Hi, our training side wants a six-axis robot arm with a gripper, for technical-school classes and for demos on trade-fair tables. We'd build about 20 a year. It should pick round things like balls and fruit, 40 to 70 mm across and up to 0.5 kg, off the table 550 mm out from the column's axis, with the gripper pointing straight down. It should cover at least 240° round the column, and no joint should be slower than 40°/s. Teachers will also want to take the gripper off and fit their own tools, so leave them a face with the holes and recess of ISO 9409-1-31.5-4-M5.

It lives indoors on ordinary tables. Keep the base within 600 × 400 mm and the whole arm under 25 kg, without the cabinet. Many tables can't be drilled, so it has to stand unbolted in normal work, with M6 bolts where the owner allows them. The controls get their own cabinet with a 24 V, 350 W supply. People will stand close by: if the power is cut the arm mustn't sink, and after an emergency stop a teacher must be able to free a joint by hand, but a pupil mustn't do it by accident. It should find its own zero after switching on.

A general machine shop will make it. Their printers only run rigid plastics, and each arm is put together by hand at one bench, so it has to come apart again for repair.

## Design

**What full stretch weighs**

I size the arm with 0.5 kg in the hand and everything stretched forward. My mass estimates are 3.9 kg for the upper arm with the elbow's motor, 1.9 for the elbow housing, 1.8 for the forearm, 0.8 for the wrist and 0.6 for the gripper. Each times its distance from the shoulder gives about 3.1 kg m, so the shoulder holds about 30 N m. The elbow sees about 9 N m, and roll and pitch less than 2 N m each.

The links are 290 mm from shoulder to elbow, 260 mm on to the wrist and 85 mm to the tool axis. With the upper arm level and the elbow opened by 61°, the fingertips touch the table about 640 mm from the column's axis. The forearm runs beside the upper arm, 77 mm out from the turret's centre. A forearm held in a fork would load the arm without twist, but needs a wide forked elbow. The offset costs a few N m of twist.

**Standing on a table without bolts**

A heavy block under the column would hold it down but eat the 25 kg. I put the weight where it has leverage: a 3 mm steel plate, 596 × 396 mm, reaching 200 mm ahead of the column and 396 mm behind. At 5.5 kg, it acts 298 mm behind the front edge. Plate, pedestal and turret hold with about 38 N m against the arm's 13. A plate of 520 × 360 mm, reaching 124 mm ahead, would be 1.15 kg lighter but hold by only 6 N m, and stopping the shoulder takes 4.7 of that. An ordinary stop ramps down over 0.25 s. Six holes take M6 bolts. With the elbow and wrist as drawn, the front finger comes down to the table, just ahead of the plate, when the shoulder is at about 63° of its 90. At some angles of the base it meets the plate instead, 3 mm higher. The controller must keep the fingers clear of both; those limits are still to be written.

The pedestal is laser-cut S235, rolled and welded, with a 5 mm deck. Its motor can't stand under the column: it is 110 mm long, there are 96 mm below the spindle, and it would block the cables. It hangs in the tail and drives a hollow C45 spindle by a 20:60 toothed belt. With the 25:1 gearbox that makes 75:1. Stopping 1.5 kg m² from 60°/s in 0.25 s takes 1.5 × 4.2 = 6.3 N m, against 12 rated. Two 32008 taper roller bearings carry the overhang, and the 28 mm bore carries nine leads.

**Shoulder and elbow**

A motor on the shoulder axis would send the full 60 N m peak through its 14 mm gearbox shaft. I set it lower and to the rear, and gear it 20:50 at module 1.5, so that shaft sees 24 N m. The teeth carry 60 / 0.0375 = 1,600 N at the peak, so both gears are case-hardened 16MnCr5, with a bronze bush at the pinion's outer end. The drive gives 41 N m rated against the 30 needed.

The elbow's motor weighs 1.6 kg. On the elbow axis it would cost the shoulder over 2 N m more than it does lying along the upper arm. From there the torque has to travel 86.6 mm. At 15 N m on a 24.3 mm sprocket radius the pull is 617 N, and 905 N at the peak. The base's belt pulls only 250 N at its rated torque, so here I use a duplex ANSI 25 chain, allowed 1,080 N. A 140 N gas spring helps lift the forearm; I don't count on it.

The upper arm is a milled 6061 channel, 66 × 32 mm, with 3.5 mm walls. At 60 N m its pocketed section sees about 7 MPa, so strength doesn't govern it. Milling suits the other aluminium links too at 20 a year. Shafts are turned from C45, and sheet parts are laser-cut.

**A slim forearm**

The roll motor sits behind the elbow, where it partly balances the forearm. It drives through a clamp coupling, with 4 N m rated against less than 2. With only its windings shorted, a loaded hand held out sideways would sink at an estimated 6° a second when the power is cut. So it has a brake like the pitch motor's, which makes it 20 mm longer. The pitch motor lies inside the forearm and turns the wrist through 20:40 bevel gears. A motor across the wrist would save the bevels, but at 100 mm long it would stick out well beyond a forearm 56 mm wide. Pitch has 4 N m rated: the payload takes 0.5 × 9.81 × 0.167 = 0.8, and the hand about as much again.

The forearm's shell changes from a 68 mm circle to a flat-sided 72 × 56 mm section. Milling that hollow would be slow, so it is printed in PA12 powder. Nylon creeps under screws, so its structural screws clamp brass sleeves. The tip holds bearings and gears, so it is milled 6061.

The last axis is a flat geared stepper on four spacers. A double-row angular contact bearing takes the tilt, so the gearbox shaft only turns. The 7075 flange below it has four M5 holes in the standard face's pattern, a recess of its diameter, a dowel hole, and four M4 holes further out for the gripper. It is 9 mm thick, as 5 mm would leave threads of 5 mm and a recess of 2. The extra metal weighs 0.05 kg and costs the shoulder 0.3 N m. The dowel sits in the gripper's palm plate: standing out of the flange, it would need a hole in every tool.

**Gripping round things**

Two hard jaws would touch a ball at two points. I use four soft fingers whose ribs make them curl round it. They are TPU, which the shop can't print, so they are moulded. A screw of 2 mm lead lifts an acetal cross, and four links swing the fingers through 40°. Its thread angle is about 5°, so it should hold its grip without power.

At 80 N on the cross each finger gets 20 N on a 19 mm lever. Were the fingers stiff, that would give about 9 N at mid-finger, and 22 N of lift at a friction of 0.6. Soft ones give way, so I count on 9 N until it's tested. The payload needs 4.9.

**Cables, stopping and getting in**

The hand's leads leave the spindle through a swivel and climb in a 25 mm conduit that slides in a guide at the elbow. It is 790 mm long, and I estimate the worst pose takes 775. In the pedestal, two clips hold the nine moving leads close to their sockets and plugs.

Shoulder, elbow, roll and pitch have power-off brakes. Four buttons, sunk in guards, each free one brake, and only while a key is turned. A 24 V, 7 Ah battery in the cabinet, with a mains charger of its own, takes over when the mains fails. It powers the stop's ramp, and then the logic and a button's brake: 1.5 + 0.3 = 1.8 A, for about three hours. Eight inductive sensors give the arm its zeros.

I build upward from the pedestal: spindle and turret, base drive, shoulder, upper arm, elbow, forearm, wrist, gripper. The endless chain can't be slipped over its teeth inside the case, so it goes in together with both sprockets and the motor, before the second bearing. Changing it means drawing that bearing. The gripper comes off by four screws from below, once its leads are unplugged and unclipped.

**Against the brief**

- 0.5 kg, 40 to 70 mm: the drives carry it. The grip is to be tested; I expect it to work from 30 to 78 mm.
- 550 mm reach, gripper down: met, about 640.
- 240° sweep: met, 270.
- 40°/s: met; the slowest is the shoulder at 45.
- Tool face: met for the holes' pattern and the recess's diameter. The recess is 6 mm deep and the threads are 9 mm long; both are to be compared with the standard's table before the first flange is cut. The flange itself is 80 mm across. A tool's screws may go in 9 mm at most, or they rub on the mount above.
- 600 × 400 mm: met, 596 × 396.
- 25 kg: not shown yet. The pieces add up to about 24.1, and I put the cables at 0.6, which leaves only 0.3 kg. The cables' weight is to be worked out from their lengths before release. To be weighed.
- Standing unbolted: met on paper, by about 25 N m to the front. Sideways, arm and payload included, 24.6 × 9.81 × 0.198 = 48 N m hold against the arm's 32 about the column, which leaves 16. Stopping the shoulder from full speed at full reach takes 1.5 × 3.1 = 4.7 N m of that. Normal work is to be tested. When the mains fails, the battery powers the same 0.25 s ramp. Should the battery be flat, the brakes bite at once. The shoulder's 0.5 × 1.5 × 0.785² = 0.46 J may then lift one side of the plate by up to 0.46 / 16 × 396 = 11 mm. Bolts cure that, but not on tables that can't be drilled. There it stays open: the controller must refuse to start on a flat battery, which needs a charge check that the design lacks so far.
- 24 V, 350 W: motor phase ratings add up to 14.0 A of the supply's 14.6, and the logic may take 1.5 more and the brakes 0.9. It relies on the drivers drawing less than phase current; to be measured. Until it is, the controller must be set to hold the motors to 12 A in all, for 12 + 1.5 + 0.9 = 14.4 A.
- No sinking without power: not shown yet. The four axes that carry weight have brakes, but their torques aren't specified. At the motors they must hold at least 30 / 50 = 0.6 N m for the shoulder, 9 / 27.7 = 0.32 for the elbow and 2 / 20 = 0.1 each for roll and pitch. That goes into the motors' order. Whether the roll motor, longer by its brake, clears the conduit's loop with the elbow opened is to be checked.
- Freeing a joint: met after an emergency stop. In a full power failure the battery feeds the buttons; its changeover is to be tested. A freed shoulder drops under up to 30 N m, so someone must hold the arm first. The rear panel still needs a warning that says so.
- Finding zero: sensors are fitted on every driven axis; the routine is to be tested.
- Coming apart for repair: mostly by screws and press fits, but retaining compound holds two pinions and the shoulder disc. Whether heat frees the pinions without harming their gearboxes is to be tried.

I'm holding the release until the conduit has been tried round the roll motor, with the elbow opened all the way.

design.py (build123d, millimetres) builds the pieces and their assembly, and ends with product, the parts list, where each made piece names the folder of its shop programs. Its other words: bodies: what moves as one, the first standing still; joins: how the copies of a body hold; joints: a tree, each at 0 in the pose drawn; loops: pins that close a linkage; couples: gears, screws, belts and cables; cables: drawn only; order: each copy with the way it comes from, and how far; show: about six seconds of the product at work; yearly: how many are made in a year; spec: the ratings, loads, sizes and flows of such a product; drives: what moves each axis; tools: tool points with their payload. Part 1 of 5:

FILE: design.py
"""Six-axis stepper arm with a four-finger gripper.

Pieces of the base stand in the product's own axes. Pieces of the arm are drawn in side view:
x to the rear, y up, z toward the near side, with the origin on the axis of their joint.
"""
import functools
import math
from collections import namedtuple

from build123d import *


SHOULDER_AHEAD, SHOULDER_HEIGHT = 18, 260
UPPER_ARM = 290
ROLL_ABOVE, ROLL_ASIDE = 41, 77
FOREARM = 260
HAND = 85
BASE_POSE, ELBOW_POSE, WRIST_POSE, FINGER_POSE = -10, 16.5, 6.5, 16

# ---- Threads, holes and fits
PITCH = {2.5: 0.45, 3: 0.5, 4: 0.7, 5: 0.8, 6: 1.0}
CORE = {2.5: 2.05, 3: 2.5, 4: 3.3, 5: 4.2, 6: 5.0}
CLEAR = {2.5: 2.9, 3: 3.4, 4: 4.5, 5: 5.5, 6: 6.6}
COUNTERBORE = {3: 6.5, 4: 8, 5: 10}
FINE_M5, FLUSH_HEAD = (5, 0.5), 1.12  # the radius of a countersunk head, by its thread
DRILL_POINT, JIG_POINT = 140, 118
LEAD_IN, BEVEL = 0.5, 0.8
POCKET_CORNER, BOSS_D = 5.5, 9  # inside corners of milled pockets; the metal round a screw
PILOT_PLAY, SHAFT_PLAY, LASER_PLAY, PRESS = 0.04, 0.02, 0.3, 0.02
DOWEL_FLOAT, DOWEL_PLAY = 1, 0.02  # room for the second dowel of a pair, along its slot and across it
LIP, THIN_LIP = 2, 1.5  # the metal behind a bearing
CLAMP_GAP = 0.3  # a shaft ends this far short of the washer that clamps its hubs
WAVE, WAVE_T, WAVE_PRESS = 1, 0.4, 0.2  # room for a wave spring behind a bearing, its strip, and how far it is drawn into its seat
UP, DOWN = (0, 0, 1), (0, 0, -1)
REAR, FRONT = (1, 0, 0), (-1, 0, 0)
OVER, UNDER = (0, 1, 0), (0, -1, 0)


def polar(r, angle):
    return r * math.cos(math.radians(angle)), r * math.sin(math.radians(angle))


def circle_of(d, count, start=0, centre=(0, 0)):
    return [(centre[0] + x, centre[1] + y) for x, y in (polar(d / 2, start + k * 360 / count) for k in range(count))]


def corners(x, y, centre=(0, 0)):
    return [(centre[0] + i * x, centre[1] + j * y) for i in (-1, 1) for j in (-1, 1)]


def at_z(z, points):
    return [(x, y, z) for x, y in points]


def at_x(x, points):
    return [(x, y, z) for y, z in points]


def pulley_radius(belt, teeth):
    return teeth * belt.pitch / (2 * math.pi) - belt.line


def sprocket_radius(chain, teeth):
    return chain.pitch / 2 / math.sin(math.pi / teeth)


def belt_centres(length, pitch, small, large):
    """Centre distance of a timing belt or chain on two wheels of so many teeth."""
    b = length - pitch * (small + large) / 2
    return (b + math.sqrt(b * b - 2 * (pitch * (large - small) / math.pi) ** 2)) / 4


# ---- Bought parts: catalogue sizes
class Bearing(namedtuple("Bearing", "bore outside width inner_ring abutment")):
    journal = property(lambda self: self.bore + (0.01 if self.bore > 10 else 0.007))  # k5; keyed hubs go on it with a light push, and end screws clamp them
    seat = property(lambda self: self.outside - PRESS)  # N7
    slip = property(lambda self: self.outside + SHAFT_PLAY)  # H7: a cover or a cartridge slides off by hand


B6005, B6004, B6000 = Bearing(25, 47, 12, 32, 41), Bearing(20, 42, 12, 27, 36), Bearing(10, 26, 8, 15.1, 21)
B3000 = Bearing(10, 26, 12, 15.1, 21)  # two rows, angular contact
TAPER, CUP_WIDTH = Bearing(40, 68, 19, 53, 62), 14.5  # 32008
Key = namedtuple("Key", "width height length shaft_depth hub_depth form", defaults=["A"])  # DIN 6885; form A has round ends, form B square ones
KEY_6X16, KEY_6X25, KEY_5X25, KEY_5X12, KEY_3X14 = Key(6, 6, 16, 3.5, 2.8), Key(6, 6, 25, 3.5, 2.8), Key(5, 5, 25, 3, 2.3), Key(5, 5, 12, 3, 2.3), Key(3, 3, 14, 1.8, 1.4)
KEY_4X12, KEY_8X16, KEY_12X22 = Key(4, 4, 12, 2.5, 1.8), Key(8, 7, 16, 4, 3.3, "B"), Key(12, 6, 22, 3.9, 2.2)  # the last is the low form, for a hollow shaft
# NEMA 23 and NEMA 17 steppers; lengths of gearbox, stack, brake or end bell, and encoder
Motor = namedtuple("Motor", "frame barrel gearbox stack tail encoder shaft shaft_length pilot circle screw ratio")
BASE_MOTOR = Motor(57, 52, 58, 35, 6, 11, 14, 23, 32, 44, 4, 25)
SHOULDER_MOTOR = Motor(57, 52, 58, 66, 30, 12, 14, 30, 34, 45, 4, 20)
ELBOW_MOTOR = Motor(57, 52, 58, 46, 26, 11, 12, 24, 32, 44, 4, 15)
ROLL_MOTOR = Motor(42, 40, 36, 23, 26, 11, 8, 17, 22, 28, 3, 20)
PITCH_MOTOR = Motor(42, 40, 40, 23, 26, 11, 8, 18, 22, 28, 3, 10)
TOOL_MOTOR = Motor(42, 40, 16, 17, 4, 0, 6, 14, 22, 31 * math.sqrt(2), 3, 5)
NEMA17_HOLES = corners(15.5, 15.5)
PILOT_HEIGHT, ADAPTER, FACE_THREAD, SHAFT_FLAT, SHAFT_KEY_START = 2, 9, 7.5, 0.5, 7.5
Belt = namedtuple("Belt", "pitch width back tooth line small large length")  # HTD
BASE_BELT = Belt(5, 15, 1.7, 2.1, 0.57, 20, 60, 450)
Chain = namedtuple("Chain", "pitch bush inside plate width rows small large links")  # ANSI 25-2
ELBOW_CHAIN = Chain(6.35, 3.3, 3.2, 5.8, 14.4, 6.4, 13, 24, 46)  # pulls 620 N at the rated torque and 900 N at the peak, of 1080 N allowed
SPROCKET_TOOTH = 2.7
Bevel = namedtuple("Bevel", "teeth mate bore hub back")  # back: from the cone's apex to the end of the hub
BEVEL_PINION, BEVEL_WHEEL, BEVEL_MODULE, BEVEL_FACE = Bevel(20, 40, 8, 20, 36), Bevel(40, 20, 10, 32, 24), 1.25, 8
BASE_CENTRES = belt_centres(BASE_BELT.length, BASE_BELT.pitch, BASE_BELT.small, BASE_BELT.large)
ELBOW_CENTRES = belt_centres(ELBOW_CHAIN.links * ELBOW_CHAIN.pitch, ELBOW_CHAIN.pitch, ELBOW_CHAIN.small, ELBOW_CHAIN.large)
PULLEY_SCREW_Z = 8.5
FLAT_SENSOR, SENSOR_TAIL, SENSOR_SCREWS = (23, 8, 5), -6, [(-1, 0), (6, 0)]
ACTIVE_AT, ACTIVE_TOP_D, ACTIVE_END_D, ACTIVE_SUNK = 13.5, 6, 4, 0.1  # the face that a flat sensor reads with
# the head, and the washer's diameter
CAPTIVE = {"socket screw with captive washer": ("ISO4762", 9), "button screw with wide captive washer": ("ISO7380", 12)}
CAPTIVE_T = 0.8
LEAD_SOCKET, MOTOR_SOCKET, INLINE_PLUG, TIE = (10, 6.5, 4), (19, 8, 5), (40, 9, 13), 3  # the first takes up to 4 poles, the second 12
OUTLET, OUTLET_REACH = (17, 7), 7  # an encoder cap's socket for up to 12 poles
Clip = namedtuple("Clip", "bore stand foot width screws flare thread latch", defaults=[(0,), 0, 3, 0])
CONDUIT = 25
CONDUIT_CLIP, CONDUIT_GUIDE = Clip(25.2, 14.5, 19, 7, latch=5), Clip(28, 16.5, 21, 16, (-4.5, 4.5), 1)  # the conduit slides in a guide
CORD_CLIP, LEAD_CLIP, BUNDLE_CLIP = Clip(11.2, 7.5, 11, 7), Clip(5.2, 4.5, 8, 7), Clip(12.2, 8, 11.5, 7)
HARNESS_CLIP = Clip(15, 9.5, 14, 9, thread=4)  # its rubber lining grips four or five leads

# ---- Floor plate and pedestal
FLOOR_FRONT, FLOOR_LENGTH, FLOOR_WIDTH, FLOOR_T, FLOOR_CORNER = -200, 596, 396, 3, 15  # its tail balances the arm at full reach
NOSE_R, TAIL, DECK = 66, 208, 144
CORNER_HOLES = corners(FLOOR_LENGTH / 2 - 17, FLOOR_WIDTH / 2 - 17, (FLOOR_FRONT + FLOOR_LENGTH / 2, 0))  # for M6 bolts, where it is fixed to a bench
ANCHORS = [(TAIL + 30, y) for y in (-40, 40)]  # two more, close behind the pedestal
WALL_T, DECK_T = 2, 5
PANEL_X, DECK_UNDER = TAIL - WALL_T, DECK - DECK_T
LUG, LUG_T = 16, 6
LUG_Y = NOSE_R - WALL_T - LUG / 2
FOOT_LUGS = corners(75, LUG_Y, (110, 0))
MOTOR_LUGS = corners(28, LUG_Y, (BASE_CENTRES, 0))
PANEL_LUGS = corners(LUG_Y, 48, (0, (FLOOR_T + DECK_UNDER) / 2))
CLIP_LUGS, CLIP_LUG_Z = [(162, y) for y in (-LUG_Y, LUG_Y)], 57  # the harness is clamped under them, close to its sockets and plugs
HATCH_AT, HATCH, HATCH_COVER, HATCH_T = (75, 76), (110, 54, 6), (134, 72, 4), 1  # in the far wall, to the belt's screws and the locknut
HATCH_SCREWS = corners(61.5, 28)
SOCKET_D, SOCKET_LENGTH, SOCKET_NUT, SOCKETS = 25, 14, (30, 4), [(y, 46) for y in (-38, 0, 38)]
SOCKET_FLAT, SOCKET_KEYS = 11.5, {"Wrist socket": 90, "Signal socket": 30, "Arm socket": 150}  # each is keyed at its own angle, so that no plug fits another
CONTROL_Z, CONTROL_PITCH = 17, 19.5  # a key switch and four buttons stand in a row
KEY_SWITCH_AT, *BUTTONS = [((k - 2) * CONTROL_PITCH, CONTROL_Z) for k in range(5)]
BUTTON_D, BUTTON_NUT, BUTTON_BACK, BUTTON_TIP = 7, (10, 1.8), 15, 11  # held down while the key is turned, each frees one brake
GUARD_D, GUARD_BORE, GUARD_HOLE, GUARD_FLOOR, GUARD_RIM = 19, 16, 7.5, 1.5, 4  # a cup round each button, with its rim beyond the plunger
GUARD_HIGH = BUTTON_TIP + GUARD_RIM - WALL_T
GUARD_STEPS = [(GUARD_D, 0, GUARD_HIGH)], [(GUARD_HOLE, 0, GUARD_FLOOR), (GUARD_BORE, GUARD_FLOOR, GUARD_HIGH)]
KEY_SWITCH_D, KEY_SWITCH_FLAT, KEY_SWITCH_NUT, KEY_SWITCH_BODY, KEY_SWITCH_BACK = 12, 5, (14, 2.5), 17, 22
EARTH, PANEL_GAP, STANDOFF_D = (54, 84), 0.5, 4.2
M4_NUT, TERMINAL_T, TERMINAL_LENGTH = 3.2, 0.8, 17
BOARD_SIZE, BOARD_T, BOARD_Z, BOARD_STAND = (94, 68), 1.6, 100, 8
BOARD_HOLES = corners(BOARD_SIZE[0] / 2 - 4.5, BOARD_SIZE[1] / 2 - 4.5)
BOARD_PLUGS = {"J1": (-31, -27), "J2": (-34, 28), "J3": (-24, 28), "J4": (20, 28), "J5": (17, -28), "J6": (41, 0), "J7": (-14, 28), "J8": (-21, -27), "J9": (-9, -28), "J10": (8, -17)}
BOARD_POSTS = [(y, BOARD_Z + z) for y, z in BOARD_HOLES]
BOX_AT, BOX_SIZE = (69, -48), (24, 30, 36)
BOX_ROOM, BOX_ROOF, BOX_OUTLET = (19, 16, 4.5), 4, 14
BOX_SCREWS = [(0, -11.5), (0, 11.5)]
PLUG_AT, PLUG_SIZE = (114, 30), (24, 20, 28)
PLUG_SCREWS = [(-16, 0), (16, 0)]
CABLE_HOLE = 9

# ---- Axis 1
RING_TOP, HOUSING_TOP, TABLE_UNDER, TABLE_TOP = 156, 176, 178, 189
RING_D, HOUSING_D, TABLE_D = 124, 120, 122
SPIGOT_D, SPINDLE_BORE, SPINDLE_FLANGE, SPINDLE_FLANGE_T = 76, 28, 66, 6
UPPER_CUP, LOWER_CUP = TABLE_UNDER - TAPER.width, 154  # the shoulders that the cups sit on
BASE_PULLEY_Z, BASE_HUB_Z, CONE_ROOM = 119, 111, 56  # the pulley is recessed round the lower cone
LOCKNUT_D, LOCKNUT_T, TAB_WASHER_T, TAB_WIDTH, TAB_SLOT_DEPTH = 58, 9, 1.25, 6, 2.8  # KM8 and MB8
LOCKNUT_Z = BASE_HUB_Z - TAB_WASHER_T - LOCKNUT_T
BASE_KEY_Z = BASE_HUB_Z + 12.9
BASE_MOTOR_Z, MOTOR_PLATE, MOTOR_PLATE_T = 114, (78, 124, 4), 4
BASE_TENSION, BELT_SLACK, CABLE_WAY, CABLE_WAY_Y = 6, 18, (42, 16), 39
DUST_RING_T, DUST_RING_ROOM, DUST_RING_BORE = 5, 4, 112  # the felt is squeezed by a fifth
HOUSING_SCREWS, HOUSING_SEAT = circle_of(86, 6, 30), DECK_UNDER + 25
SPINDLE_SCREWS = [polar(28, a) for a in (60, 90, 120, 225, 270, 315)]  # on both sides of the bracket's foot, where a key reaches them
TABLE_CLIP_SCREW, TABLE_CLIP_HEADING = (-23, 33), 125  # clamps the leads of shoulder and elbow where they leave the spindle
RIM_HOLE_D, RIM_HOLE_DEPTH, RING_HOLES_Z, HOUSING_HOLE_Z = 3, 3, 152, 167
RING_HOLES = [27 + 45 * k for k in range(8)]
HOUSING_HOLE = RING_HOLES[5]
RELIEF_R, RELIEF_WIDTH, RELIEF_DEPTH = 52.5, 7, 9  # a groove under the housing lightens it, and ends below the hole in the rim
FOOT_REACH, FOOT_MIDDLE, BRACKET_SCREW_SEAT = 43, 3.5, 5.5
BRACKET_SCREWS, BRACKET_DOWELS = corners(FOOT_REACH, 8.5, (0, FOOT_MIDDLE)), [(x, FOOT_MIDDLE) for x in (-FOOT_REACH, FOOT_REACH)]
BASE_RANGE, OVERRUN = 135, 3
BASE_STOP_R, BASE_STOP_ANGLE, BASE_STOP_D, BASE_GROOVE_DEPTH, GROOVE_PLAY = 52, 90, 5, 5, 0.6
DOWEL_DEPTH, FOOT_DOWEL_DEPTH, BASE_STOP_DEPTH, SHOULDER_STOP_DEPTH = 6, 8, 7, 20
BASE_SENSOR_AT, BASE_SENSOR_TIP = (-69, 10), 149.8  # 0.8 over its flag; set by its nuts
ANGLE_T, ANGLE_WIDTH, ANGLE_HIGH, ANGLE_Z = 1.5, 18, 20, TABLE_TOP + 1
ANGLE_SCREWS = [(-4.5, 14.5), (4.5, 14.5)]
BASE_SENSOR_LENGTH = 45
BASE_FLAG = polar(math.hypot(*BASE_SENSOR_AT), 48)
RING_STEPS = [(112, DECK, DECK + 3), (RING_D, DECK + 3, RING_TOP)], [(SPIGOT_D, DECK, RING_TOP)]
HOUSING_STEPS = (
    [(SPIGOT_D - PILOT_PLAY, DECK_UNDER, RING_TOP), (HOUSING_D - 3, RING_TOP, RING_TOP + 5), (HOUSING_D, RING_TOP + 5, TABLE_UNDER - DUST_RING_ROOM), (DUST_RING_BORE, TABLE_UNDER - DUST_RING_ROOM, HOUSING_TOP)],
    [(TAPER.seat - PRESS, DECK_UNDER, LOWER_CUP), (TAPER.abutment, LOWER_CUP, UPPER_CUP), (TAPER.seat - PRESS, UPPER_CUP, HOUSING_TOP)],
)
SPINDLE_END, SPINDLE_TOP = BASE_HUB_Z - 12, TABLE_UNDER + SPINDLE_FLANGE_T
LINER_WALL, LINER_OUT = 0.5, 2  # keeps the cables off the bore's edges
SPINDLE_THREAD = (40, 1.5, SPINDLE_END, BASE_HUB_Z + 1.5)  # M40 x 1.5; it runs on under the pulley, so that the nut can take up the bearings
SPINDLE_STEPS = [(TAPER.bore, SPINDLE_END, UPPER_CUP - 1), (TAPER.journal + PRESS, UPPER_CUP, TABLE_UNDER), (SPINDLE_FLANGE - PILOT_PLAY, TABLE_UNDER, SPINDLE_TOP)], [(SPINDLE_BORE, SPINDLE_END, SPINDLE_TOP)]
TABLE_STEPS = [(TABLE_D, TABLE_UNDER, TABLE_TOP)], [(SPINDLE_FLANGE, TABLE_UNDER, SPINDLE_TOP), (SPINDLE_BORE + 3, SPINDLE_TOP, TABLE_TOP)]

# ---- Axis 2
BRACKET_R, BRACKET_FRONT, BRACKET_REAR, BRACKET_KNEE = 47, -37, 68, -33
ANGLE_REACH, ANGLE_HOLE = BASE_SENSOR_AT[0] + SHOULDER_AHEAD - BRACKET_FRONT, 5.3
ANGLE_TIP, ANGLE_CORNER = ANGLE_REACH - 5.5, 6
BRACKET_FOOT = TABLE_TOP - SHOULDER_HEIGHT
BRACKET_NEAR, BRACKET_FAR = 12, -19
BRACKET_BLEND, WINDOW_CORNER, EAR_D = 20, 6.5, 12
GEAR_ROOM = BRACKET_NEAR - LIP - B6005.width  # floor of the gear case
GEAR_COVER_T, GEAR_COVER_BOSS = 6, 52
# Both gears are case-hardened, and their case is packed with 25 g of lithium EP grease, NLGI 2, with MoS2.
# At the peak torque and a load factor of 1.5 the flanks bear 1150 MPa, of 1450 that they endure.
MODULE, PINION_TEETH, WHEEL_TEETH, BACKLASH, PINION_ANGLE = 1.5, 20, 50, 0.08, -40
GEAR_HRC, GEAR_CASE, GRIND_STOCK = 59, 0.4, 0.1
PINION_AT = polar(MODULE * (PINION_TEETH + WHEEL_TEETH) / 2, PINION_ANGLE)
PINION_BUSH_D, PINION_BUSH_LENGTH = 18, 10  # takes half of the tooth force off the gearbox
WHEEL_HOLES, WHEEL_HOLE_D = circle_of(51, 8, 22.5), 13  # they lighten the wheel
WINDOW = (-15, BRACKET_FOOT), (-15, -46), (18, -46), (33, -58.5), (33, BRACKET_FOOT)
COVER_WINDOW = *WINDOW[:3], (18, BRACKET_FOOT)
GEAR_COVER_SCREWS = [*(polar(43.5, a) for a in (45, 90, 135, 190)), (-27, -50), (42, -65)]
GEAR_COVER_DOWELS = [polar(43.5, 68), (-30, -39)]
EARS, EAR_Z = [polar(53, 24), polar(53, 152)], (0, 7)
SHOULDER_RANGE = (-40, 90)
SHOULDER_STOP_R, SHOULDER_STOP_D, SHOULDER_GROOVE_DEPTH = 29.5, 6, 8  # takes peak torque and weight together, 2.9 kN
EAR_SENSOR_TIP = 12.3
# The conduit's foot is tied on the spigot of a swivel, whose lined bore grips the leads. It swings up as the arm leans forward.
SWIVEL_AT, SWIVEL_POSE, SWIVEL_STAND, SWIVEL_PLAY, SWIVEL_TONGUE = (57, -39), 6, 16, 0.2, (14, 3.6)
SWIVEL_MOUTH, SWIVEL_COLLAR, SWIVEL_TIE, SWIVEL_END, SPIGOT_OUTSIDE = 9, 18, 26, 30, 20  # from its pivot
ARM_FAR, ARM_NEAR, ARM_WIDTH = 13, 45, 66
DISC_D, DISC_T, DISC_HUB, DISC_BORE = 56, 4, 27, 17
SCALLOPS, SCALLOP_D = circle_of(68, 6), 18
DISC_SCREWS, DISC_SEAT = circle_of(36, 6), ARM_NEAR + 2.5
WASHER_D, LARGE_WASHER_D, WASHER_T = 24, 31, 3
DISC_WASHER_Z, SHOULDER_REAR = ARM_NEAR + DISC_T - WASHER_T, BRACKET_FAR - B6005.width
WHEEL_KEY_Z, DISC_KEY_Z = (BRACKET_FAR + GEAR_ROOM) / 2, (ARM_FAR + ARM_NEAR) / 2
SHOULDER_SHAFT_STEPS = [(B6005.journal, SHOULDER_REAR + CLAMP_GAP, BRACKET_NEAR - LIP), (31, BRACKET_NEAR - LIP, ARM_FAR), (DISC_BORE - SHAFT_PLAY, ARM_FAR, DISC_WASHER_Z - CLAMP_GAP)], []
WHEEL_STEPS = [(31, BRACKET_FAR, BRACKET_FAR + 1), (MODULE * (WHEEL_TEETH + 2), BRACKET_FAR + 1, GEAR_ROOM - 1), (31, GEAR_ROOM - 1, GEAR_ROOM)], [(B6005.bore, BRACKET_FAR, GEAR_ROOM)]
PINION_STEPS = [(MODULE * (PINION_TEETH + 2), BRACKET_FAR + 0.5, GEAR_ROOM - 0.5)], [(SHOULDER_MOTOR.shaft, BRACKET_FAR + 0.5, GEAR_ROOM - 0.5)]
DISC_STEPS = [(DISC_HUB - PILOT_PLAY, ARM_FAR, ARM_NEAR), (DISC_D, ARM_NEAR, ARM_NEAR + DISC_T)], [(DISC_BORE, ARM_FAR, DISC_WASHER_Z), (WASHER_D + 0.5, DISC_WASHER_Z, ARM_NEAR + DISC_T)]

# ---- Upper arm and axis 3
ARM_WALL, ARM_FLOOR, ARM_CROWN = 3.5, 3, 8
ARM_POCKETS, CASE_START, CASE_END = [(60, 103), (107, 166)], 179, UPPER_ARM + 28.5  # the foot is solid, for the sensors to read
LEDGE_X, LEDGE_SPAN, PILLAR_X, PILLAR_D = -23, (196, 265), 4, 10  # metal for the screws of plate and cap
SPRING_BOSS = (20, 12)
ELBOW_AT = (0, UPPER_ARM)
ELBOW_MOTOR_BACK = 11
ELBOW_MOTOR_AT = (ELBOW_MOTOR_BACK, UPPER_ARM - math.sqrt(ELBOW_CENTRES**2 - ELBOW_MOTOR_BACK**2))
ELBOW_SEAT = ARM_NEAR - THIN_LIP - B6004.width
CHAIN_Z = ARM_FAR + 8
ARM_COVER_T, ARM_COVER_WIDTH, ARM_COVER_SPAN = 1, 65, (57, 162)
RIM_X = 27.5  # the line of the screws in the arm's rim
ARM_COVER_SCREWS = [(x, y) for x in (-RIM_X, RIM_X) for y in (63, 105, 155)]
ELBOW_PLATE_T, ELBOW_PLATE_SPAN, ELBOW_TENSION = 6, (-33, 35, 165, 243), 3
PLATE_BOLT_HOLE = CLEAR[4] + ELBOW_TENSION - 0.5
PLATE_BOLTS, PLATE_SCREWS = [(x, 172) for x in (-12.5, 12.5)], [(x, 236) for x in (-RIM_X, PILLAR_X)]
CAP_T, CAP_START, CAP_BOSS, CAP_SCREW_SEAT = 9, 246, 50, 4.5
CAP_SCREWS, CAP_DOWELS = [*((x, 252) for x in (-RIM_X, PILLAR_X)), *((x, 321) for x in (-14, 14))], [(-28, 261), (0, 325)]
ELBOW_SENSOR_AT = (-10, 260)
BUNDLE_SCREW = (-19, 190)  # clamps the elbow's leads to the motor plate
# The flag covers its sensor over the lower half of the travel, so the controller knows which way home lies.
FLAG_REACH, FLAG_T, FLAG_EDGE, FLAG_SPAN = 35, 2, -82, 76
FLAG_DOWEL = (-6.5, 0)
TIE_SCREWS = [((-ARM_WIDTH / 2, 202, 29), FRONT), ((ARM_WIDTH / 2, 44, 29), REAR)]
ELBOW_RANGE, ROLL_RANGE, TOOL_RANGE = 65, 135, 150
ELBOW_STOP_R, ELBOW_STOP_D, ELBOW_STOP_DEPTH = 28.5, 6, 10.5  # two pins in the arm meet a boss on the housing
STOP_BOSS_HALF, STOP_BOSS_R, STOP_BOSS_T = 26, 36, 3.5  # the angle is to a pin's centre
ELBOW_STOPS = [polar(ELBOW_STOP_R, 90 + side * (ELBOW_RANGE + OVERRUN + STOP_BOSS_HALF)) for side in (-1, 1)]
HUB_D, HUB_FAR, HUB_WASHER_Z = 52, 61, 89
HOUSING_HALF, CHEEK_T, CHEEK_R = 28, 6, 34
HUB_NEAR = ROLL_ASIDE + HOUSING_HALF - CHEEK_T
CHEEK_HOLES, CHEEK_SCREW_SEAT = circle_of(33, 6, -4), 3
FITTED_SCREWS, FITTED_D, FITTED_DEPTH = CHEEK_HOLES[::3], 4, 4  # two have ground shoulders, which clock the housing and carry the torque
CHEEK_SCREWS = [p for p in CHEEK_HOLES if p not in FITTED_SCREWS]
ELBOW_REAR = ARM_FAR - B6004.width
SPROCKET_KEY_Z, HUB_KEY_Z = (ARM_FAR + ELBOW_SEAT) / 2, (HUB_FAR + HUB_WASHER_Z) / 2
HUB_KEY_ANGLE = 26
ELBOW_SHAFT_STEPS = [(B6004.journal, ELBOW_REAR + CLAMP_GAP, ARM_NEAR - THIN_LIP), (23, ARM_NEAR - THIN_LIP, HUB_FAR), (B6004.bore - SHAFT_PLAY, HUB_FAR, HUB_WASHER_Z - CLAMP_GAP)], []
HUB_STEPS = [(HUB_D - PILOT_PLAY, HUB_FAR, HUB_NEAR)], [(B6004.bore, HUB_FAR, HUB_WASHER_Z), (WASHER_D + 0.5, HUB_WASHER_Z, HUB_NEAR)]
SPRING_CLOSED, SPRING_STROKE = 108, 60  # a stock spring, from eye to eye; between the elbow's stops it goes from 110 to 166
SPRING_FOOT, SPRING_CRANK, SPRING_Z = (0, 149), polar(31, 197), 56
SPRING_CAP, SPRING_PISTON, SPRING_GUIDE = 11, 5, 18  # eye and end cap; piston; guide and seal
SPRING_TUBE, SPRING_ROD = SPRING_CAP + SPRING_STROKE + SPRING_PISTON + SPRING_GUIDE, SPRING_CLOSED - SPRING_CAP
SPRING_SPACER = (12, 5.3, 4)
LUG_Z = (SPRING_Z + 3.5, SPRING_Z + 10.5)
LUG_SCREWS, LUG_EYE, LUG_FOOT, LUG_FOOT_T, LUG_ROOT = (-46, -40), 8, (-49.5, -27), 6, -32.5

# ---- Elbow housing and axis 4; x runs along the roll axis
HOUSING_FRONT, HOUSING_REAR, HOUSING_LOW, HOUSING_HIGH, EAVE, EAVE_T = -50, 65, -27, 30, 6, 2.5
ROLL_FRONT_BEARING, ROLL_REAR_BEARING = HOUSING_FRONT + 2.5, 20
MOUNT_SEAT, ROLL_MOTOR_X = 57, 62
MOUNT_PLATE, MOUNT_SLEEVE_BORE, MOUNT_SCREWS = (50, 48, 4), 37, corners(20, 21.5)
COUPLING_X, COUPLING_D, COUPLING_LENGTH, STUB_D = 33, 25, 23, 10
COUPLING_SCREWS, COUPLING_SCREW_R, KEY_HOLE = [COUPLING_X + 5.5, COUPLING_X + COUPLING_LENGTH - 5.5], 8.5, 7
ROOT_X, ROOT_WALL, ROOT_END = -67, 3.5, 6
NECK_D, FLANGE_D, FLANGE_T, ROLL_SHAFT_D = 24, 50, 6, 15
ROLL_WASHER_X, ROLL_KEY_X, ROLL_FLAG_X = ROOT_X - 2.5, -58, -55
ROOT_SCREWS, ROOT_SLEEVE_D, CLAMP_RING = circle_of(36, 4, 45), 7, (47, 25, 3)  # the screws clamp metal sleeves, and not the nylon
ROLL_KEY_ANGLE = 45  # the lock screw, opposite the key, is the home flag at one end of the travel
ROLL_STOP_R, ROLL_STOP_D, ROLL_STOP_LENGTH = 20.5, 4, 18  # a pin through the flange clocks the forearm, and meets the sensor holder's tooth
ROLL_STOP = (-ROLL_STOP_R, 0)
TOOTH_R, TOOTH_HALF = 17.5, 180 - ROLL_RANGE - OVERRUN - math.degrees(math.asin(ROLL_STOP_D / 2 / ROLL_STOP_R))
ROLL_SENSOR_AT, HOLDER_SCREWS, HOLDER_Z = (ROLL_FLAG_X, 0), [(y, -22.5) for y in (-21, 21)], (-27.5, -18)
HOLDER_FRONT, HOLDER_HALF = ROOT_X + FLANGE_T + 0.5, 26
GUIDE_AT, GUIDE_HEADING = (34, 9), 150  # far enough back to leave the conduit room to wind round the forearm
ROLL_SHAFT_STEPS = (
    [(ROLL_SHAFT_D - SHAFT_PLAY, ROLL_WASHER_X + CLAMP_GAP, ROLL_FRONT_BEARING + CLAMP_GAP), (B6004.journal, ROLL_FRONT_BEARING + CLAMP_GAP, ROLL_FRONT_BEARING + B6004.width),
     (23, ROLL_FRONT_BEARING + B6004.width, ROLL_REAR_BEARING), (B6004.journal, ROLL_REAR_BEARING, ROLL_REAR_BEARING + B6004.width), (STUB_D, ROLL_REAR_BEARING + B6004.width, COUPLING_X + 11)], [])
ROLL_FLANGE_STEPS = [(NECK_D, ROLL_WASHER_X, ROOT_X), (FLANGE_D, ROOT_X, ROOT_X + FLANGE_T), (NECK_D, ROOT_X + FLANGE_T, ROLL_FRONT_BEARING)], [(ROLL_SHAFT_D, ROLL_WASHER_X, ROLL_FRONT_BEARING)]

# ---- Forearm and axis 5
SEAM_X, TIP_R, TIP_HALF, TIP_WALL, TIP_COVER_T = -202, 36, 28, 3.5, 4
# along the roll axis: place, height, width, corner radius
ROOT_ROWS = [(ROOT_X, 68, 68, 33.5), (-95, 65, 65, 32), (-125, 63, 62, 29), (-150, 63, 59, 24), (-172, 65, 57, 17), (-189, 68, 56, 9), (SEAM_X, 2 * TIP_R, 2 * TIP_HALF, 1.5)]
BULKHEAD, BULKHEAD_T, PITCH_MOTOR_X = (48, 60, 8), 20, SEAM_X - 17.5
CUP_D, CUP_FLOOR, CUP_HOLE, ADAPTER_ROOM = 44, 4, 17, 43.5  # the motor sits in a cup, which is piloted in the tip
BULKHEAD_SCREWS, BULKHEAD_DOWELS = corners(5.5, 26), [(0, -26)]
MOUTH_DEPTH, PRINT_PLAY = BULKHEAD_T + 4, 0.4
SHELL_SCREWS, SHELL_SLEEVE = [(x, SEAM_X + 10) for x in (-12, 12)], (8, 4.2)
SEAM_GROOVE, NOSE_SEAM = 0.6, (1.2, 0.3, 25)  # the seam round the tip's nose: width, depth, and where it begins behind the cheek
ROOT_CLIP, ROOT_PAD_T = (-172, 33.5, -CONDUIT_CLIP.foot), 6
ROOT_WINDOW_X, ROOT_WINDOW = -103, (22, 30, 7)  # on the far side: the pitch motor is plugged in through it
ROOT_VENTS, ROOT_VENT = [(y, -148) for y in (-10, 0, 10)], (32, 3)
WRIST_AT = (-FOREARM, 0)
TIP_FAR = TIP_COVER_T - TIP_HALF
TIP_FLOOR, TIP_END_WALL, TIP_BOSS = 4, 13, 32
TIP_RIM, TIP_REAR_X = circle_of(63, 6, 0, WRIST_AT), SEAM_X - 6
TIP_SCREWS = [TIP_RIM[2], TIP_RIM[4], *((TIP_REAR_X, y) for y in (-31, 31))]
TIP_DOWELS = [TIP_RIM[3], (TIP_REAR_X, 22)]
WRIST_SEAT = TIP_HALF - THIN_LIP - WAVE - B6000.width
WRIST_KEY_Z, WRIST_HUB_END, BEVEL_SCREW = -16.5, -9, 31.5
WRIST_SENSOR_AT = (38 - FOREARM, 21)
WRIST_RANGE = (-90, 83)  # downward it ends before the open fingers reach the forearm
FORK_IN, FORK_T, FORK_R, FORK_END, BRIDGE_T = 34, 5.5, 27.5, -55, 11
WRIST_STOP_Y, WRIST_STOP_D, WRIST_STOP_BOSS, FORK_PILOT, FORK_BOSS = 30.5, 4, 10, 1.5, 15
WRIST_STOPS = [((FORK_R + WRIST_STOP_D / 2) / math.cos(past) + WRIST_STOP_Y * math.tan(past) - FOREARM, -math.copysign(WRIST_STOP_Y, limit))
               for limit in WRIST_RANGE for past in [math.radians(abs(limit) + OVERRUN - 90)]]
WRIST_FLANGE_D, WRIST_SCREWS = 24, circle_of(17, 4)
FORK_SCREWS = [(FORK_END + BRIDGE_T / 2, y) for y in (-20, 20)]
WRIST_SHAFT_STEPS = [(B6000.bore - SHAFT_PLAY, -FORK_IN - FORK_PILOT + CLAMP_GAP, TIP_FAR - B6000.width), (B6000.journal, TIP_FAR - B6000.width + 1, WRIST_SEAT + B6000.width), (13, WRIST_SEAT + B6000.width, TIP_HALF + 0.5), (WRIST_FLANGE_D - PILOT_PLAY, TIP_HALF + 0.5, FORK_IN + FORK_PILOT)], []
SLEEVE_STEPS = [(14, WRIST_HUB_END, WRIST_SEAT)], [(B6000.bore + 0.1, WRIST_HUB_END, WRIST_SEAT)]

# ---- Axis 6 and gripper; z runs up the tool axis from the height of axis 5
MOUNT_BACK, MOUNT_T, MOUNT_HALF = HAND + FORK_END, 8.5, 23
SHELF_UNDER, SHELF_TOP, TOOL_SEAT = -30, -26, -28.5
SPACER, SPACER_THREAD, SHELF_CORNER, TOOL_BOSS, WEB_CORNER = 18, 10, 7, 32, 6.5
TOOL_BEARING_TOP, CAP_GRIP, CAP_D, CAP_KEY_HOLE = TOOL_SEAT + B3000.width, 2, 31, 4
TOOL_BOSS_TOP = TOOL_BEARING_TOP - CAP_GRIP
TOOL_MOTOR_Z, COLLAR_SCREW_Z = SHELF_TOP + SPACER, -13.5
JOURNAL_END = TOOL_MOTOR_Z - PILOT_HEIGHT - 0.5
TOOL_SLOTS, TOOL_SLOT = (-11, 10), (4.5, 2, 2)  # in the near edge of the upright: length, width and depth
TOOL_SCREWS, TOOL_DOWELS = corners(14, 12, (0, 6)), [(0, -6), (0, 18)]
TOOL_SENSOR_AT = (MOUNT_BACK - MOUNT_T / 2, -13)
CORD_SCREW, CORD_HEADING = (MOUNT_BACK - MOUNT_T / 2, -MOUNT_HALF, 23), 45  # the hand's cord is clipped to the upright
TOOL_FLANGE_D, TOOL_FLANGE_TOP, TOOL_FACE, PALM_UNDER, PALM_WIDTH = 80, SHELF_UNDER - 1, -40, -44, 82
ISO_CIRCLE, ISO_RECESS, ISO_DEPTH = 31.5, 20, 6  # holes and recess of ISO 9409-1-31.5-4-M5
ISO_SCREWS, ISO_DOWEL = circle_of(ISO_CIRCLE, 4), polar(ISO_CIRCLE / 2, 45)
PALM_SCREWS = circle_of(66, 4, 33)  # between the posts, where a driver reaches them from below
PALM_CORNER, PALM_SPIGOT, POST_SUNK, COLLAR_D = 24, 1.5, 0.2, 18
TOOL_STOP_R, TOOL_STOP_D, TOOL_STOP_DEPTH, TOOL_GROOVE_DEPTH = MOUNT_BACK - MOUNT_T / 2, 4, 8.5, 3
TOOL_NOTCH, TOOL_NOTCH_R, TOOL_NOTCH_WIDTH = 248, 37, 12  # the sensor finds it at one end of the travel
FINGERS = (0, 90, 180, 270)
POST_IN, POST_OUT, POST_WIDTH, POST_END = 34, 40, 30, -98.5
POST_X = (POST_IN + POST_OUT) / 2
POST_WINDOW, POST_SCREWS = (-95.5, -70.5), [(POST_X, y) for y in (-9, 9)]
GRIP_MOTOR_Z, GRIP_MOTOR_LENGTH, GRIP_PLATE_T, TAB, TAB_DEPTH, TAB_PLAY = -64.5, 20, 3, 12, 3, 0.25
NEMA17_FRAME, NEMA17_PILOT = 42, 22
GRIP_SENSOR_Z, LEAD = -61, 2  # the sensor reads the cross as the fingers shut
GRIP_SOCKET = (-18.6, 18.6, -GRIP_MOTOR_LENGTH / 2), (*polar(1, 135), 0)
PIVOT, LEVER, LINK, LINK_T, PIN = (POST_X, -103.5), 19, 22, 3, 3
RUNNING_PIN = PIN + 0.05
CROSS_ARM, CROSS_T, CROSS_PIN_R, CROSS_REACH = 22, 9, 17.5, POST_OUT - 0.3
NUT_BORE, LINK_WIDTH, LINK_SLOT, SLIDE_PLAY = 10.4, 7, 8, 0.2
NUT_SCREWS = circle_of(16, 4, 45)
HOLDER_SPAN, HOLDER_WIDTH, HOLDER_WEB, HOLDER_LOW, TONGUE = (-24, 4), 18, (-6, -4), -13, 8
HOLDER_HIGH, POST_FORK, LINK_FORK = 3.5, (-7, 10), (-30, -12)
FINGER_SCREWS = [(-19, -9.5), (-1, -9.5)]
FINGER_TIP, FINGER_WIDTHS, FINGER_WALL, RIB, RIB_PITCH, RIBS = (-10, -68), (13, 7.5), 1.5, 1.2, 6.2, 7
FINGER_POINT, FINGER_INSET = 1.2, 0.5  # half the tip's width; the root is narrower than its holder
FINGER_DRAFT, FINGER_CORE = 0.5, (11, 3.5)  # the root is cored out between its screws
FINGER_SLEEVE, FINGER_HOLE = (4, 2.7), 3.9  # the screws clamp brass sleeves, and not the soft root
FINGER_RANGE = (-15, 25)
TOOL_FLANGE_STEPS = [(TOOL_FLANGE_D, TOOL_FACE, TOOL_FLANGE_TOP), (14, TOOL_FLANGE_TOP, TOOL_SEAT), (B3000.journal, TOOL_SEAT, JOURNAL_END)], [(ISO_RECESS, TOOL_FACE, TOOL_FACE + ISO_DEPTH), (TOOL_MOTOR.shaft + SHAFT_PLAY, TOOL_FACE + ISO_DEPTH, JOURNAL_END)]
COLLAR_STEPS = [(14, TOOL_BEARING_TOP, TOOL_BEARING_TOP + 1), (COLLAR_D, TOOL_BEARING_TOP + 1, JOURNAL_END)], [(B3000.bore + 0.05, TOOL_BEARING_TOP, JOURNAL_END)]
BEARING_CAP_STEPS = [(CAP_D, TOOL_BOSS_TOP + 0.2, TOOL_MOTOR_Z - 0.1)], [(B3000.slip, TOOL_BOSS_TOP + 0.2, TOOL_BEARING_TOP), (TOOL_MOTOR.pilot, TOOL_BEARING_TOP, TOOL_MOTOR_Z - 0.1)]


def lever_pin(tilt):
    x, z = polar(LEVER, 180 + tilt)
    return PIVOT[0] + x, PIVOT[1] + z


def cross_height(tilt):
    """Height of the gripper's cross when the fingers are spread by this angle."""
    x, z = lever_pin(tilt)
    return z + math.sqrt(LINK**2 - (x - CROSS_PIN_R) ** 2)


CROSS_Z = cross_height(FINGER_POSE)


# ================================================================ features
def seat(point, way):
    """A place whose z axis points out of the work along way."""
    return Plane(point, x_dir=(0, 0, -way[0]) if way[0] else (1, 0, 0), z_dir=way).location


def revolved(points):
    return Solid.revolve(Face(Wire.make_polygon([(r, 0, z) for r, z in points])), 360, Axis.Z)


def sink(points, way, steps, point=False, angle=DRILL_POINT):
    """Cuts a stepped hole, rows of (radius, depth), into the face that looks along way."""
    r, depth = steps[-1]
    tip = depth + point * r / math.tan(math.radians(angle / 2))
    tool = revolved([(0, 0), *((r, -z) for r, z in steps), (0, -tip)])
    add([seat(p, way) * tool for p in points], mode=Mode.SUBTRACT)


def drilled(points, way, d, depth, blind=False):
    sink(points, way, [(d / 2, 0), (d / 2, depth)], blind)


def tapped(points, way, m, depth):
    """A blind thread, with its tap hole three pitches deeper."""
    sink(points, way, [(m / 2, 0), (m / 2, depth), (CORE[m] / 2, depth), (CORE[m] / 2, depth + 3 * PITCH[m])], True)


def dowel_holes(points, way, d, depth, tight=PRESS):
    """Reamed to depth, in a hole drilled 1 deeper."""
    r = (d - tight) / 2
    sink(points, way, [(r, 0), (r, depth), (d / 2 - 0.1, depth), (d / 2 - 0.1, depth + 1)], True)


def dowel_slot(pair, way, d, depth):
    """Takes the second dowel of a pair. It points at the first, so it clocks the piece and leaves their distance free."""
    first, second = map(Vector, pair)
    with BuildSketch(Plane(second, x_dir=first - second, z_dir=way)) as slot:
        SlotCenterToCenter(DOWEL_FLOAT, d + DOWEL_PLAY)
    extrude(slot.sketch, depth, dir=-Vector(way), mode=Mode.SUBTRACT)


def countersunk(points, way, m, depth, below=0, deeper=0):
    """below: the cone lies at the foot of a recess; deeper: the cone itself is cut deeper."""
    head = FLUSH_HEAD * m + deeper
    sink(points, way, [*[(head, 0)] * bool(below), (head, below), (CLEAR[m] / 2, below + head - CLEAR[m] / 2), (CLEAR[m] / 2, depth)])


def counterbored(points, way, m, head, depth):
    sink(points, way, [(COUNTERBORE[m] / 2, 0), (COUNTERBORE[m] / 2, head), (CLEAR[m] / 2, head), (CLEAR[m] / 2, depth)])


def bored(point, way, d, depth, through=None):
    """A seat with its lead-in; through: diameter and depth of the hole behind its shoulder."""
    rest = [(through[0] / 2, depth), (through[0] / 2, through[1])] if through else []
    sink([point], way, [(d / 2 + LEAD_IN, 0), (d / 2, LEAD_IN), (d / 2, depth), *rest])


def turned_outline(outside, inside):
    """(radius, z) up the outside and down the bore, from rows of (diameter, from, to); every outer corner has a lead-in."""
    points = [(d / 2, z) for d, *ends in outside for z in ends]
    points += [(d / 2, z) for d, *ends in inside or [(0, outside[0][1], outside[-1][2])] for z in ends][::-1]
    broken = []
    for a, b, c in zip(points[-1:] + points, points, points[1:] + points[:1]):
        u, v = Vector(*a) - Vector(*b), Vector(*c) - Vector(*b)
        size = min(LEAD_IN, 0.4 * u.length, 0.4 * v.length)
        if b[0] and u.normalized().cross(v.normalized()).Z < -0.5:
            broken += [tuple(Vector(*b) + w.normalized() * size)[:2] for w in (u, v)]
        else:
            broken.append(b)
    return broken


def half_section(steps):
    return Face(Wire.make_polygon([(r, 0, z) for r, z in turned_outline(*steps)]))


def level(z):
    return Plane.XY.offset(z)


def span(x0, x1, y0, y1, radius=0, mode=Mode.ADD):
    """A rectangle by its edges, in the sketch at hand."""
    with Locations(((x0 + x1) / 2, (y0 + y1) / 2)):
        RectangleRounded(x1 - x0, y1 - y0, radius, mode=mode) if radius else Rectangle(x1 - x0, y1 - y0, mode=mode)


def discs(points, d, mode=Mode.ADD):
    with Locations(*points):
        Circle(d / 2, mode=mode)


def cutter_corners(sketch, radius):
    """A pocket's outline as a cutter of this radius leaves it."""
    return [Face(face.outer_wire().offset_2d(-radius).offset_2d(radius)) for face in sketch.faces()]


def arc_groove(radius, start, end, width):
    arc = Edge.make_three_point_arc(*(polar(radius, a) for a in (start, (start + end) / 2, end)))
    SlotArc(arc, width)


def sector(radius, start, end):
    ends = [polar(radius, a) for a in (start, (start + end) / 2, end)]
    return Face(Wire([Edge.make_line((0, 0), ends[0]), Edge.make_three_point_arc(*ends), Edge.make_line(ends[-1], (0, 0))]))


def rim_hole(d, angle, z):
    sink([(*polar(d / 2, angle), z)], (*polar(1, angle), 0), [(RIM_HOLE_D / 2, 0), (RIM_HOLE_D / 2, RIM_HOLE_DEPTH)], True, JIG_POINT)


def key_seat(key, d, z):
    """A closed keyway in a shaft along z, on its +x side."""
    with BuildSketch(Plane.YZ.offset(d / 2 - key.shaft_depth)) as slot:
        with Locations((0, z)):
            SlotOverall(key.length + key.width * (key.form == "B"), key.width, rotation=90)
    extrude(slot.sketch, key.shaft_depth + 1, dir=REAR, mode=Mode.SUBTRACT)


def keyway(key, d, z0, z1):
    add(Solid.make_box(d / 2 + key.hub_depth, key.width, z1 - z0, Plane((0, -key.width / 2, z0))), mode=Mode.SUBTRACT)


def flat(d, z0, z1):
    add(Solid.make_box(d, 2 * d, z1 - z0, Plane((d / 2 - SHAFT_FLAT, -d, z0))), mode=Mode.SUBTRACT)


def flank(teeth, module, backlash):
    """(radius, half the tooth's angle) from root to tip of a 20 degree involute."""
    pitch, pressure = module * teeth / 2, math.radians(20)
    base, root, tip = pitch * math.cos(pressure), pitch - 1.25 * module, pitch + module
    involute = lambda a: math.tan(a) - a
    half = lambda r: math.degrees((math.pi * module / 2 - backlash) / (2 * pitch) + involute(pressure) - involute(math.acos(min(base / r, 1))))
    return [(r, half(r)) for r in (root + (tip - root) * k / 6 for k in range(7))]


def gear_outline(teeth, side):
    edges = []
    for k in range(teeth):
        mid, step = k * 360 / teeth, 360 / teeth
        rising, falling = [polar(r, mid - a) for r, a in side], [polar(r, mid + a) for r, a in side[::-1]]
        edges += [Edge.make_spline([Vector(*p) for p in rising]), Edge.make_three_point_arc(rising[-1], polar(side[-1][0], mid), falling[0]),
                  Edge.make_spline([Vector(*p) for p in falling]), Edge.make_three_point_arc(falling[-1], polar(side[0][0], mid + step / 2), polar(side[0][0], mid + step - side[0][1]))]
    return Face(Wire(edges))


# ================================================================ floor plate and pedestal
def make_floor_plate():
    with BuildPart() as part:
        with BuildSketch():
            span(FLOOR_FRONT, FLOOR_FRONT + FLOOR_LENGTH, -FLOOR_WIDTH / 2, FLOOR_WIDTH / 2, FLOOR_CORNER)
        extrude(amount=FLOOR_T)
        for hole in at_z(FLOOR_T, CORNER_HOLES + ANCHORS):
            bored(hole, UP, CLEAR[6], FLOOR_T)
        countersunk(at_z(0, FOOT_LUGS), DOWN, 4, FLOOR_T)
    return part.part

def make_pedestal_wall():
    with BuildPart() as part:
        with BuildSketch(level(FLOOR_T)):
            Circle(NOSE_R)
            span(0, PANEL_X, -NOSE_R, NOSE_R)
            Circle(NOSE_R - WALL_T, mode=Mode.SUBTRACT)
            span(0, PANEL_X, WALL_T - NOSE_R, NOSE_R - WALL_T, mode=Mode.SUBTRACT)
        extrude(amount=DECK_UNDER - FLOOR_T)
        with BuildSketch(Plane.XZ.offset(-NOSE_R)):
            with Locations(HATCH_AT):
                RectangleRounded(*HATCH)
            discs(moved(HATCH_SCREWS, HATCH_AT), STANDOFF_D)
        extrude(amount=WALL_T, mode=Mode.SUBTRACT)
    return part.part


def make_hatch_cover():
    with BuildPart() as part:
        with BuildSketch():
            RectangleRounded(*HATCH_COVER)
            discs(HATCH_SCREWS, CLEAR[3], Mode.SUBTRACT)
        extrude(amount=HATCH_T)
    return part.part


def moved(points, by):
    return [(x + by[0], y + by[1]) for x, y in points]


def make_pedestal_top():
    with BuildPart() as part:
        with BuildSketch(level(DECK_UNDER)):
            Circle(NOSE_R)
            span(0, TAIL, -NOSE_R, NOSE_R)
            Circle(SPIGOT_D / 2 + 0.2, mode=Mode.SUBTRACT)
            discs([BOX_AT], CABLE_HOLE, Mode.SUBTRACT)
        extrude(amount=DECK_T)
        drilled(at_z(DECK, [*HOUSING_SCREWS, BASE_FLAG]), UP, 5, DECK_T)
        drilled(at_z(DECK, moved(BOX_SCREWS, BOX_AT) + moved(PLUG_SCREWS, PLUG_AT)), UP, 3, DECK_T)
    return part.part


def make_pedestal_lug():
    with BuildPart() as part:
        with BuildSketch():
            Rectangle(LUG, LUG)
        extrude(amount=LUG_T)
        drilled([(0, 0, LUG_T)], UP, 4, LUG_T)
    return part.part


def make_rear_panel():
    """Drawn flat: x across the pedestal, y up."""
    with BuildPart() as part:
        with BuildSketch():
            span(-NOSE_R, NOSE_R, FLOOR_T + PANEL_GAP, DECK_UNDER - PANEL_GAP, 2)
            discs([*PANEL_LUGS, EARTH], CLEAR[4], Mode.SUBTRACT)
            discs(SOCKETS, SOCKET_D + LASER_PLAY, Mode.SUBTRACT)
            for x, y in SOCKETS:  # a flat keeps each socket from turning
                span(x - SOCKET_D / 2, x + SOCKET_D / 2, y - SOCKET_D / 2 - 1, y - SOCKET_FLAT - LASER_PLAY / 2)
            discs(BUTTONS, BUTTON_D + LASER_PLAY, Mode.SUBTRACT)
            discs([KEY_SWITCH_AT], KEY_SWITCH_D + LASER_PLAY, Mode.SUBTRACT)
            x, y = KEY_SWITCH_AT
            span(x - KEY_SWITCH_D / 2, x + KEY_SWITCH_D / 2, y - KEY_SWITCH_D / 2 - 1, y - KEY_SWITCH_FLAT - LASER_PLAY / 2)
            discs(BOARD_POSTS, STANDOFF_D, Mode.SUBTRACT)
        extrude(amount=WALL_T)
    return part.part


def make_button_guard():
    with BuildPart() as part:
        revolve(half_section(GUARD_STEPS), Axis.Z)
    return part.part


def make_interface_board():
    with BuildPart() as part:
        with BuildSketch():
            Rectangle(*BOARD_SIZE)
            discs(BOARD_HOLES, 3.2, Mode.SUBTRACT)
        extrude(amount=BOARD_T)
    return part.part


def make_junction_box():
    with BuildPart() as part:
        with BuildSketch():
            RectangleRounded(*BOX_SIZE[:2], 1)
        extrude(amount=BOX_SIZE[2])
        with BuildSketch():  # room for the splices
            RectangleRounded(*BOX_ROOM)
        extrude(amount=BOX_SIZE[2] - BOX_ROOF, mode=Mode.SUBTRACT)
        drilled([(BOX_SIZE[0] / 2, 0, BOX_OUTLET)], REAR, CABLE_HOLE, 5)  # low, under the sweep of the turntable's cables
        drilled(at_z(BOX_SIZE[2], BOX_SCREWS), UP, CLEAR[3], BOX_SIZE[2])
    return part.part


# ================================================================ axis 1
def make_base_ring():
    with BuildPart() as part:
        revolve(half_section(RING_STEPS), Axis.Z)
        drilled(at_z(RING_TOP, HOUSING_SCREWS), UP, CLEAR[5], RING_TOP - DECK)
        for angle in RING_HOLES:
            rim_hole(RING_D, angle, RING_HOLES_Z)
    return part.part


def make_bearing_housing():
    with BuildPart() as part:
        revolve(half_section(HOUSING_STEPS), Axis.Z)
        counterbored(at_z(HOUSING_TOP, HOUSING_SCREWS), UP, 5, HOUSING_TOP - HOUSING_SEAT, HOUSING_TOP - RING_TOP)
        with BuildSketch(level(HOUSING_TOP)):  # its ends stop the turntable
            arc_groove(BASE_STOP_R, BASE_STOP_ANGLE - BASE_RANGE - OVERRUN, BASE_STOP_ANGLE + BASE_RANGE + OVERRUN, BASE_STOP_D + GROOVE_PLAY)
        extrude(amount=-BASE_GROOVE_DEPTH, mode=Mode.SUBTRACT)
        with BuildSketch(level(RING_TOP)):
            Circle(RELIEF_R + RELIEF_WIDTH / 2)
            Circle(RELIEF_R - RELIEF_WIDTH / 2, mode=Mode.SUBTRACT)
        extrude(amount=RELIEF_DEPTH, mode=Mode.SUBTRACT)
        rim_hole(HOUSING_D, HOUSING_HOLE, HOUSING_HOLE_Z)
    return part.part


def make_dust_ring():
    with BuildPart() as part:
        with BuildSketch():
            Circle(HOUSING_D / 2)
            Circle(DUST_RING_BORE / 2, mode=Mode.SUBTRACT)
        extrude(amount=DUST_RING_T)
    return part.part


def make_spindle():
    with BuildPart() as part:
        revolve(half_section(SPINDLE_STEPS), Axis.Z)
        drilled(at_z(SPINDLE_TOP, SPINDLE_SCREWS), UP, 4, SPINDLE_FLANGE_T)
        key_seat(KEY_12X22, TAPER.bore, BASE_KEY_Z)
        with BuildSketch(Plane.YZ.offset(TAB_SLOT_DEPTH - TAPER.bore / 2)):  # for the lock washer's tab
            with Locations((0, SPINDLE_END)):
                SlotCenterToCenter(2 * (BASE_HUB_Z - SPINDLE_END), TAB_WIDTH + 0.2, rotation=90)
        extrude(amount=-TAB_SLOT_DEPTH, mode=Mode.SUBTRACT)
    return part.part


def turned_by(points, angle):
    return [polar(math.hypot(x, y), math.degrees(math.atan2(y, x)) + angle) for x, y in points]


def make_turntable():
    with BuildPart() as part:
        revolve(half_section(TABLE_STEPS), Axis.Z)
        countersunk(at_z(TABLE_TOP, SPINDLE_SCREWS), UP, 4, TABLE_TOP - SPINDLE_TOP)
        counterbored(at_z(TABLE_UNDER, BRACKET_SCREWS), DOWN, 5, BRACKET_SCREW_SEAT, TABLE_TOP - TABLE_UNDER)
        drilled(at_z(TABLE_TOP, BRACKET_DOWELS), UP, 4 - PRESS, TABLE_TOP - TABLE_UNDER)
        dowel_holes([(*polar(BASE_STOP_R, BASE_STOP_ANGLE), TABLE_UNDER)], DOWN, BASE_STOP_D, BASE_STOP_DEPTH)
        tapped([(*TABLE_CLIP_SCREW, TABLE_TOP)], UP, 4, 7.2)
    return part.part


def make_sensor_angle():
    """Holds the base's home sensor beyond the turntable's rim; its heel is the origin."""
    with BuildPart() as part:
        with BuildSketch(Plane.XZ) as side:
            span(ANGLE_TIP, 0, 0, ANGLE_T)
            span(-ANGLE_T, 0, 0, ANGLE_HIGH)
            fillet(side.vertices().sort_by_distance((0, 0, 0))[0], 2 * ANGLE_T)
            fillet(side.vertices().sort_by_distance((-ANGLE_T, ANGLE_T, 0))[0], ANGLE_T)
        extrude(amount=ANGLE_WIDTH / 2, both=True)
        chamfer(part.edges().filter_by(Axis.Z).group_by(Axis.X)[0], ANGLE_CORNER)
        drilled([(ANGLE_REACH, 0, ANGLE_T)], UP, ANGLE_HOLE, ANGLE_T)
        drilled(at_x(0, ANGLE_SCREWS), REAR, CLEAR[3], ANGLE_T)
    return part.part


def face_holes(motor, centre=(0, 0)):
    return circle_of(motor.circle, 4, 45, centre)


def make_base_motor_plate():
    with BuildPart() as part:
        with BuildSketch():
            with Locations((BASE_CENTRES, 0)):
                RectangleRounded(*MOTOR_PLATE)
            discs([(BASE_CENTRES, 0)], BASE_MOTOR.pilot + LASER_PLAY, Mode.SUBTRACT)
            with Locations(*MOTOR_LUGS):  # slots to tension the belt
                SlotCenterToCenter(BASE_TENSION, CLEAR[4], mode=Mode.SUBTRACT)
            with Locations((BASE_CENTRES, -CABLE_WAY_Y), (BASE_CENTRES, CABLE_WAY_Y)):
                SlotCenterToCenter(*CABLE_WAY, mode=Mode.SUBTRACT)
        extrude(amount=MOTOR_PLATE_T)
        countersunk(at_z(MOTOR_PLATE_T, face_holes(BASE_MOTOR, (BASE_CENTRES, 0))), UP, 4, MOTOR_PLATE_T)  # the belt runs close above
    return part.part


# ================================================================ axis 2
@functools.cache
def bracket_outline(window):
    knee = Vector(BRACKET_REAR, BRACKET_KNEE)
    touch = polar(BRACKET_R, math.degrees(math.atan2(knee.Y, knee.X) + math.acos(BRACKET_R / knee.length)))
    with BuildSketch() as sketch:
        Circle(BRACKET_R)
        Polygon((BRACKET_FRONT, 0), (BRACKET_FRONT, BRACKET_FOOT), (BRACKET_REAR, BRACKET_FOOT), (BRACKET_REAR, BRACKET_KNEE), touch, align=None)
        Polygon(*window[::-1], align=None, mode=Mode.SUBTRACT)
        near = lambda points: [sketch.vertices().sort_by_distance((*p, 0))[0] for p in points]
        fillet(near([(BRACKET_FRONT, -math.sqrt(BRACKET_R**2 - BRACKET_FRONT**2)), (BRACKET_REAR, BRACKET_KNEE)]), BRACKET_BLEND)
        fillet(near(window[1:-1]), WINDOW_CORNER)
    return sketch.sketch


def on_bracket_foot(points):
    return [(x + SHOULDER_AHEAD, BRACKET_FOOT, -y) for x, y in points]
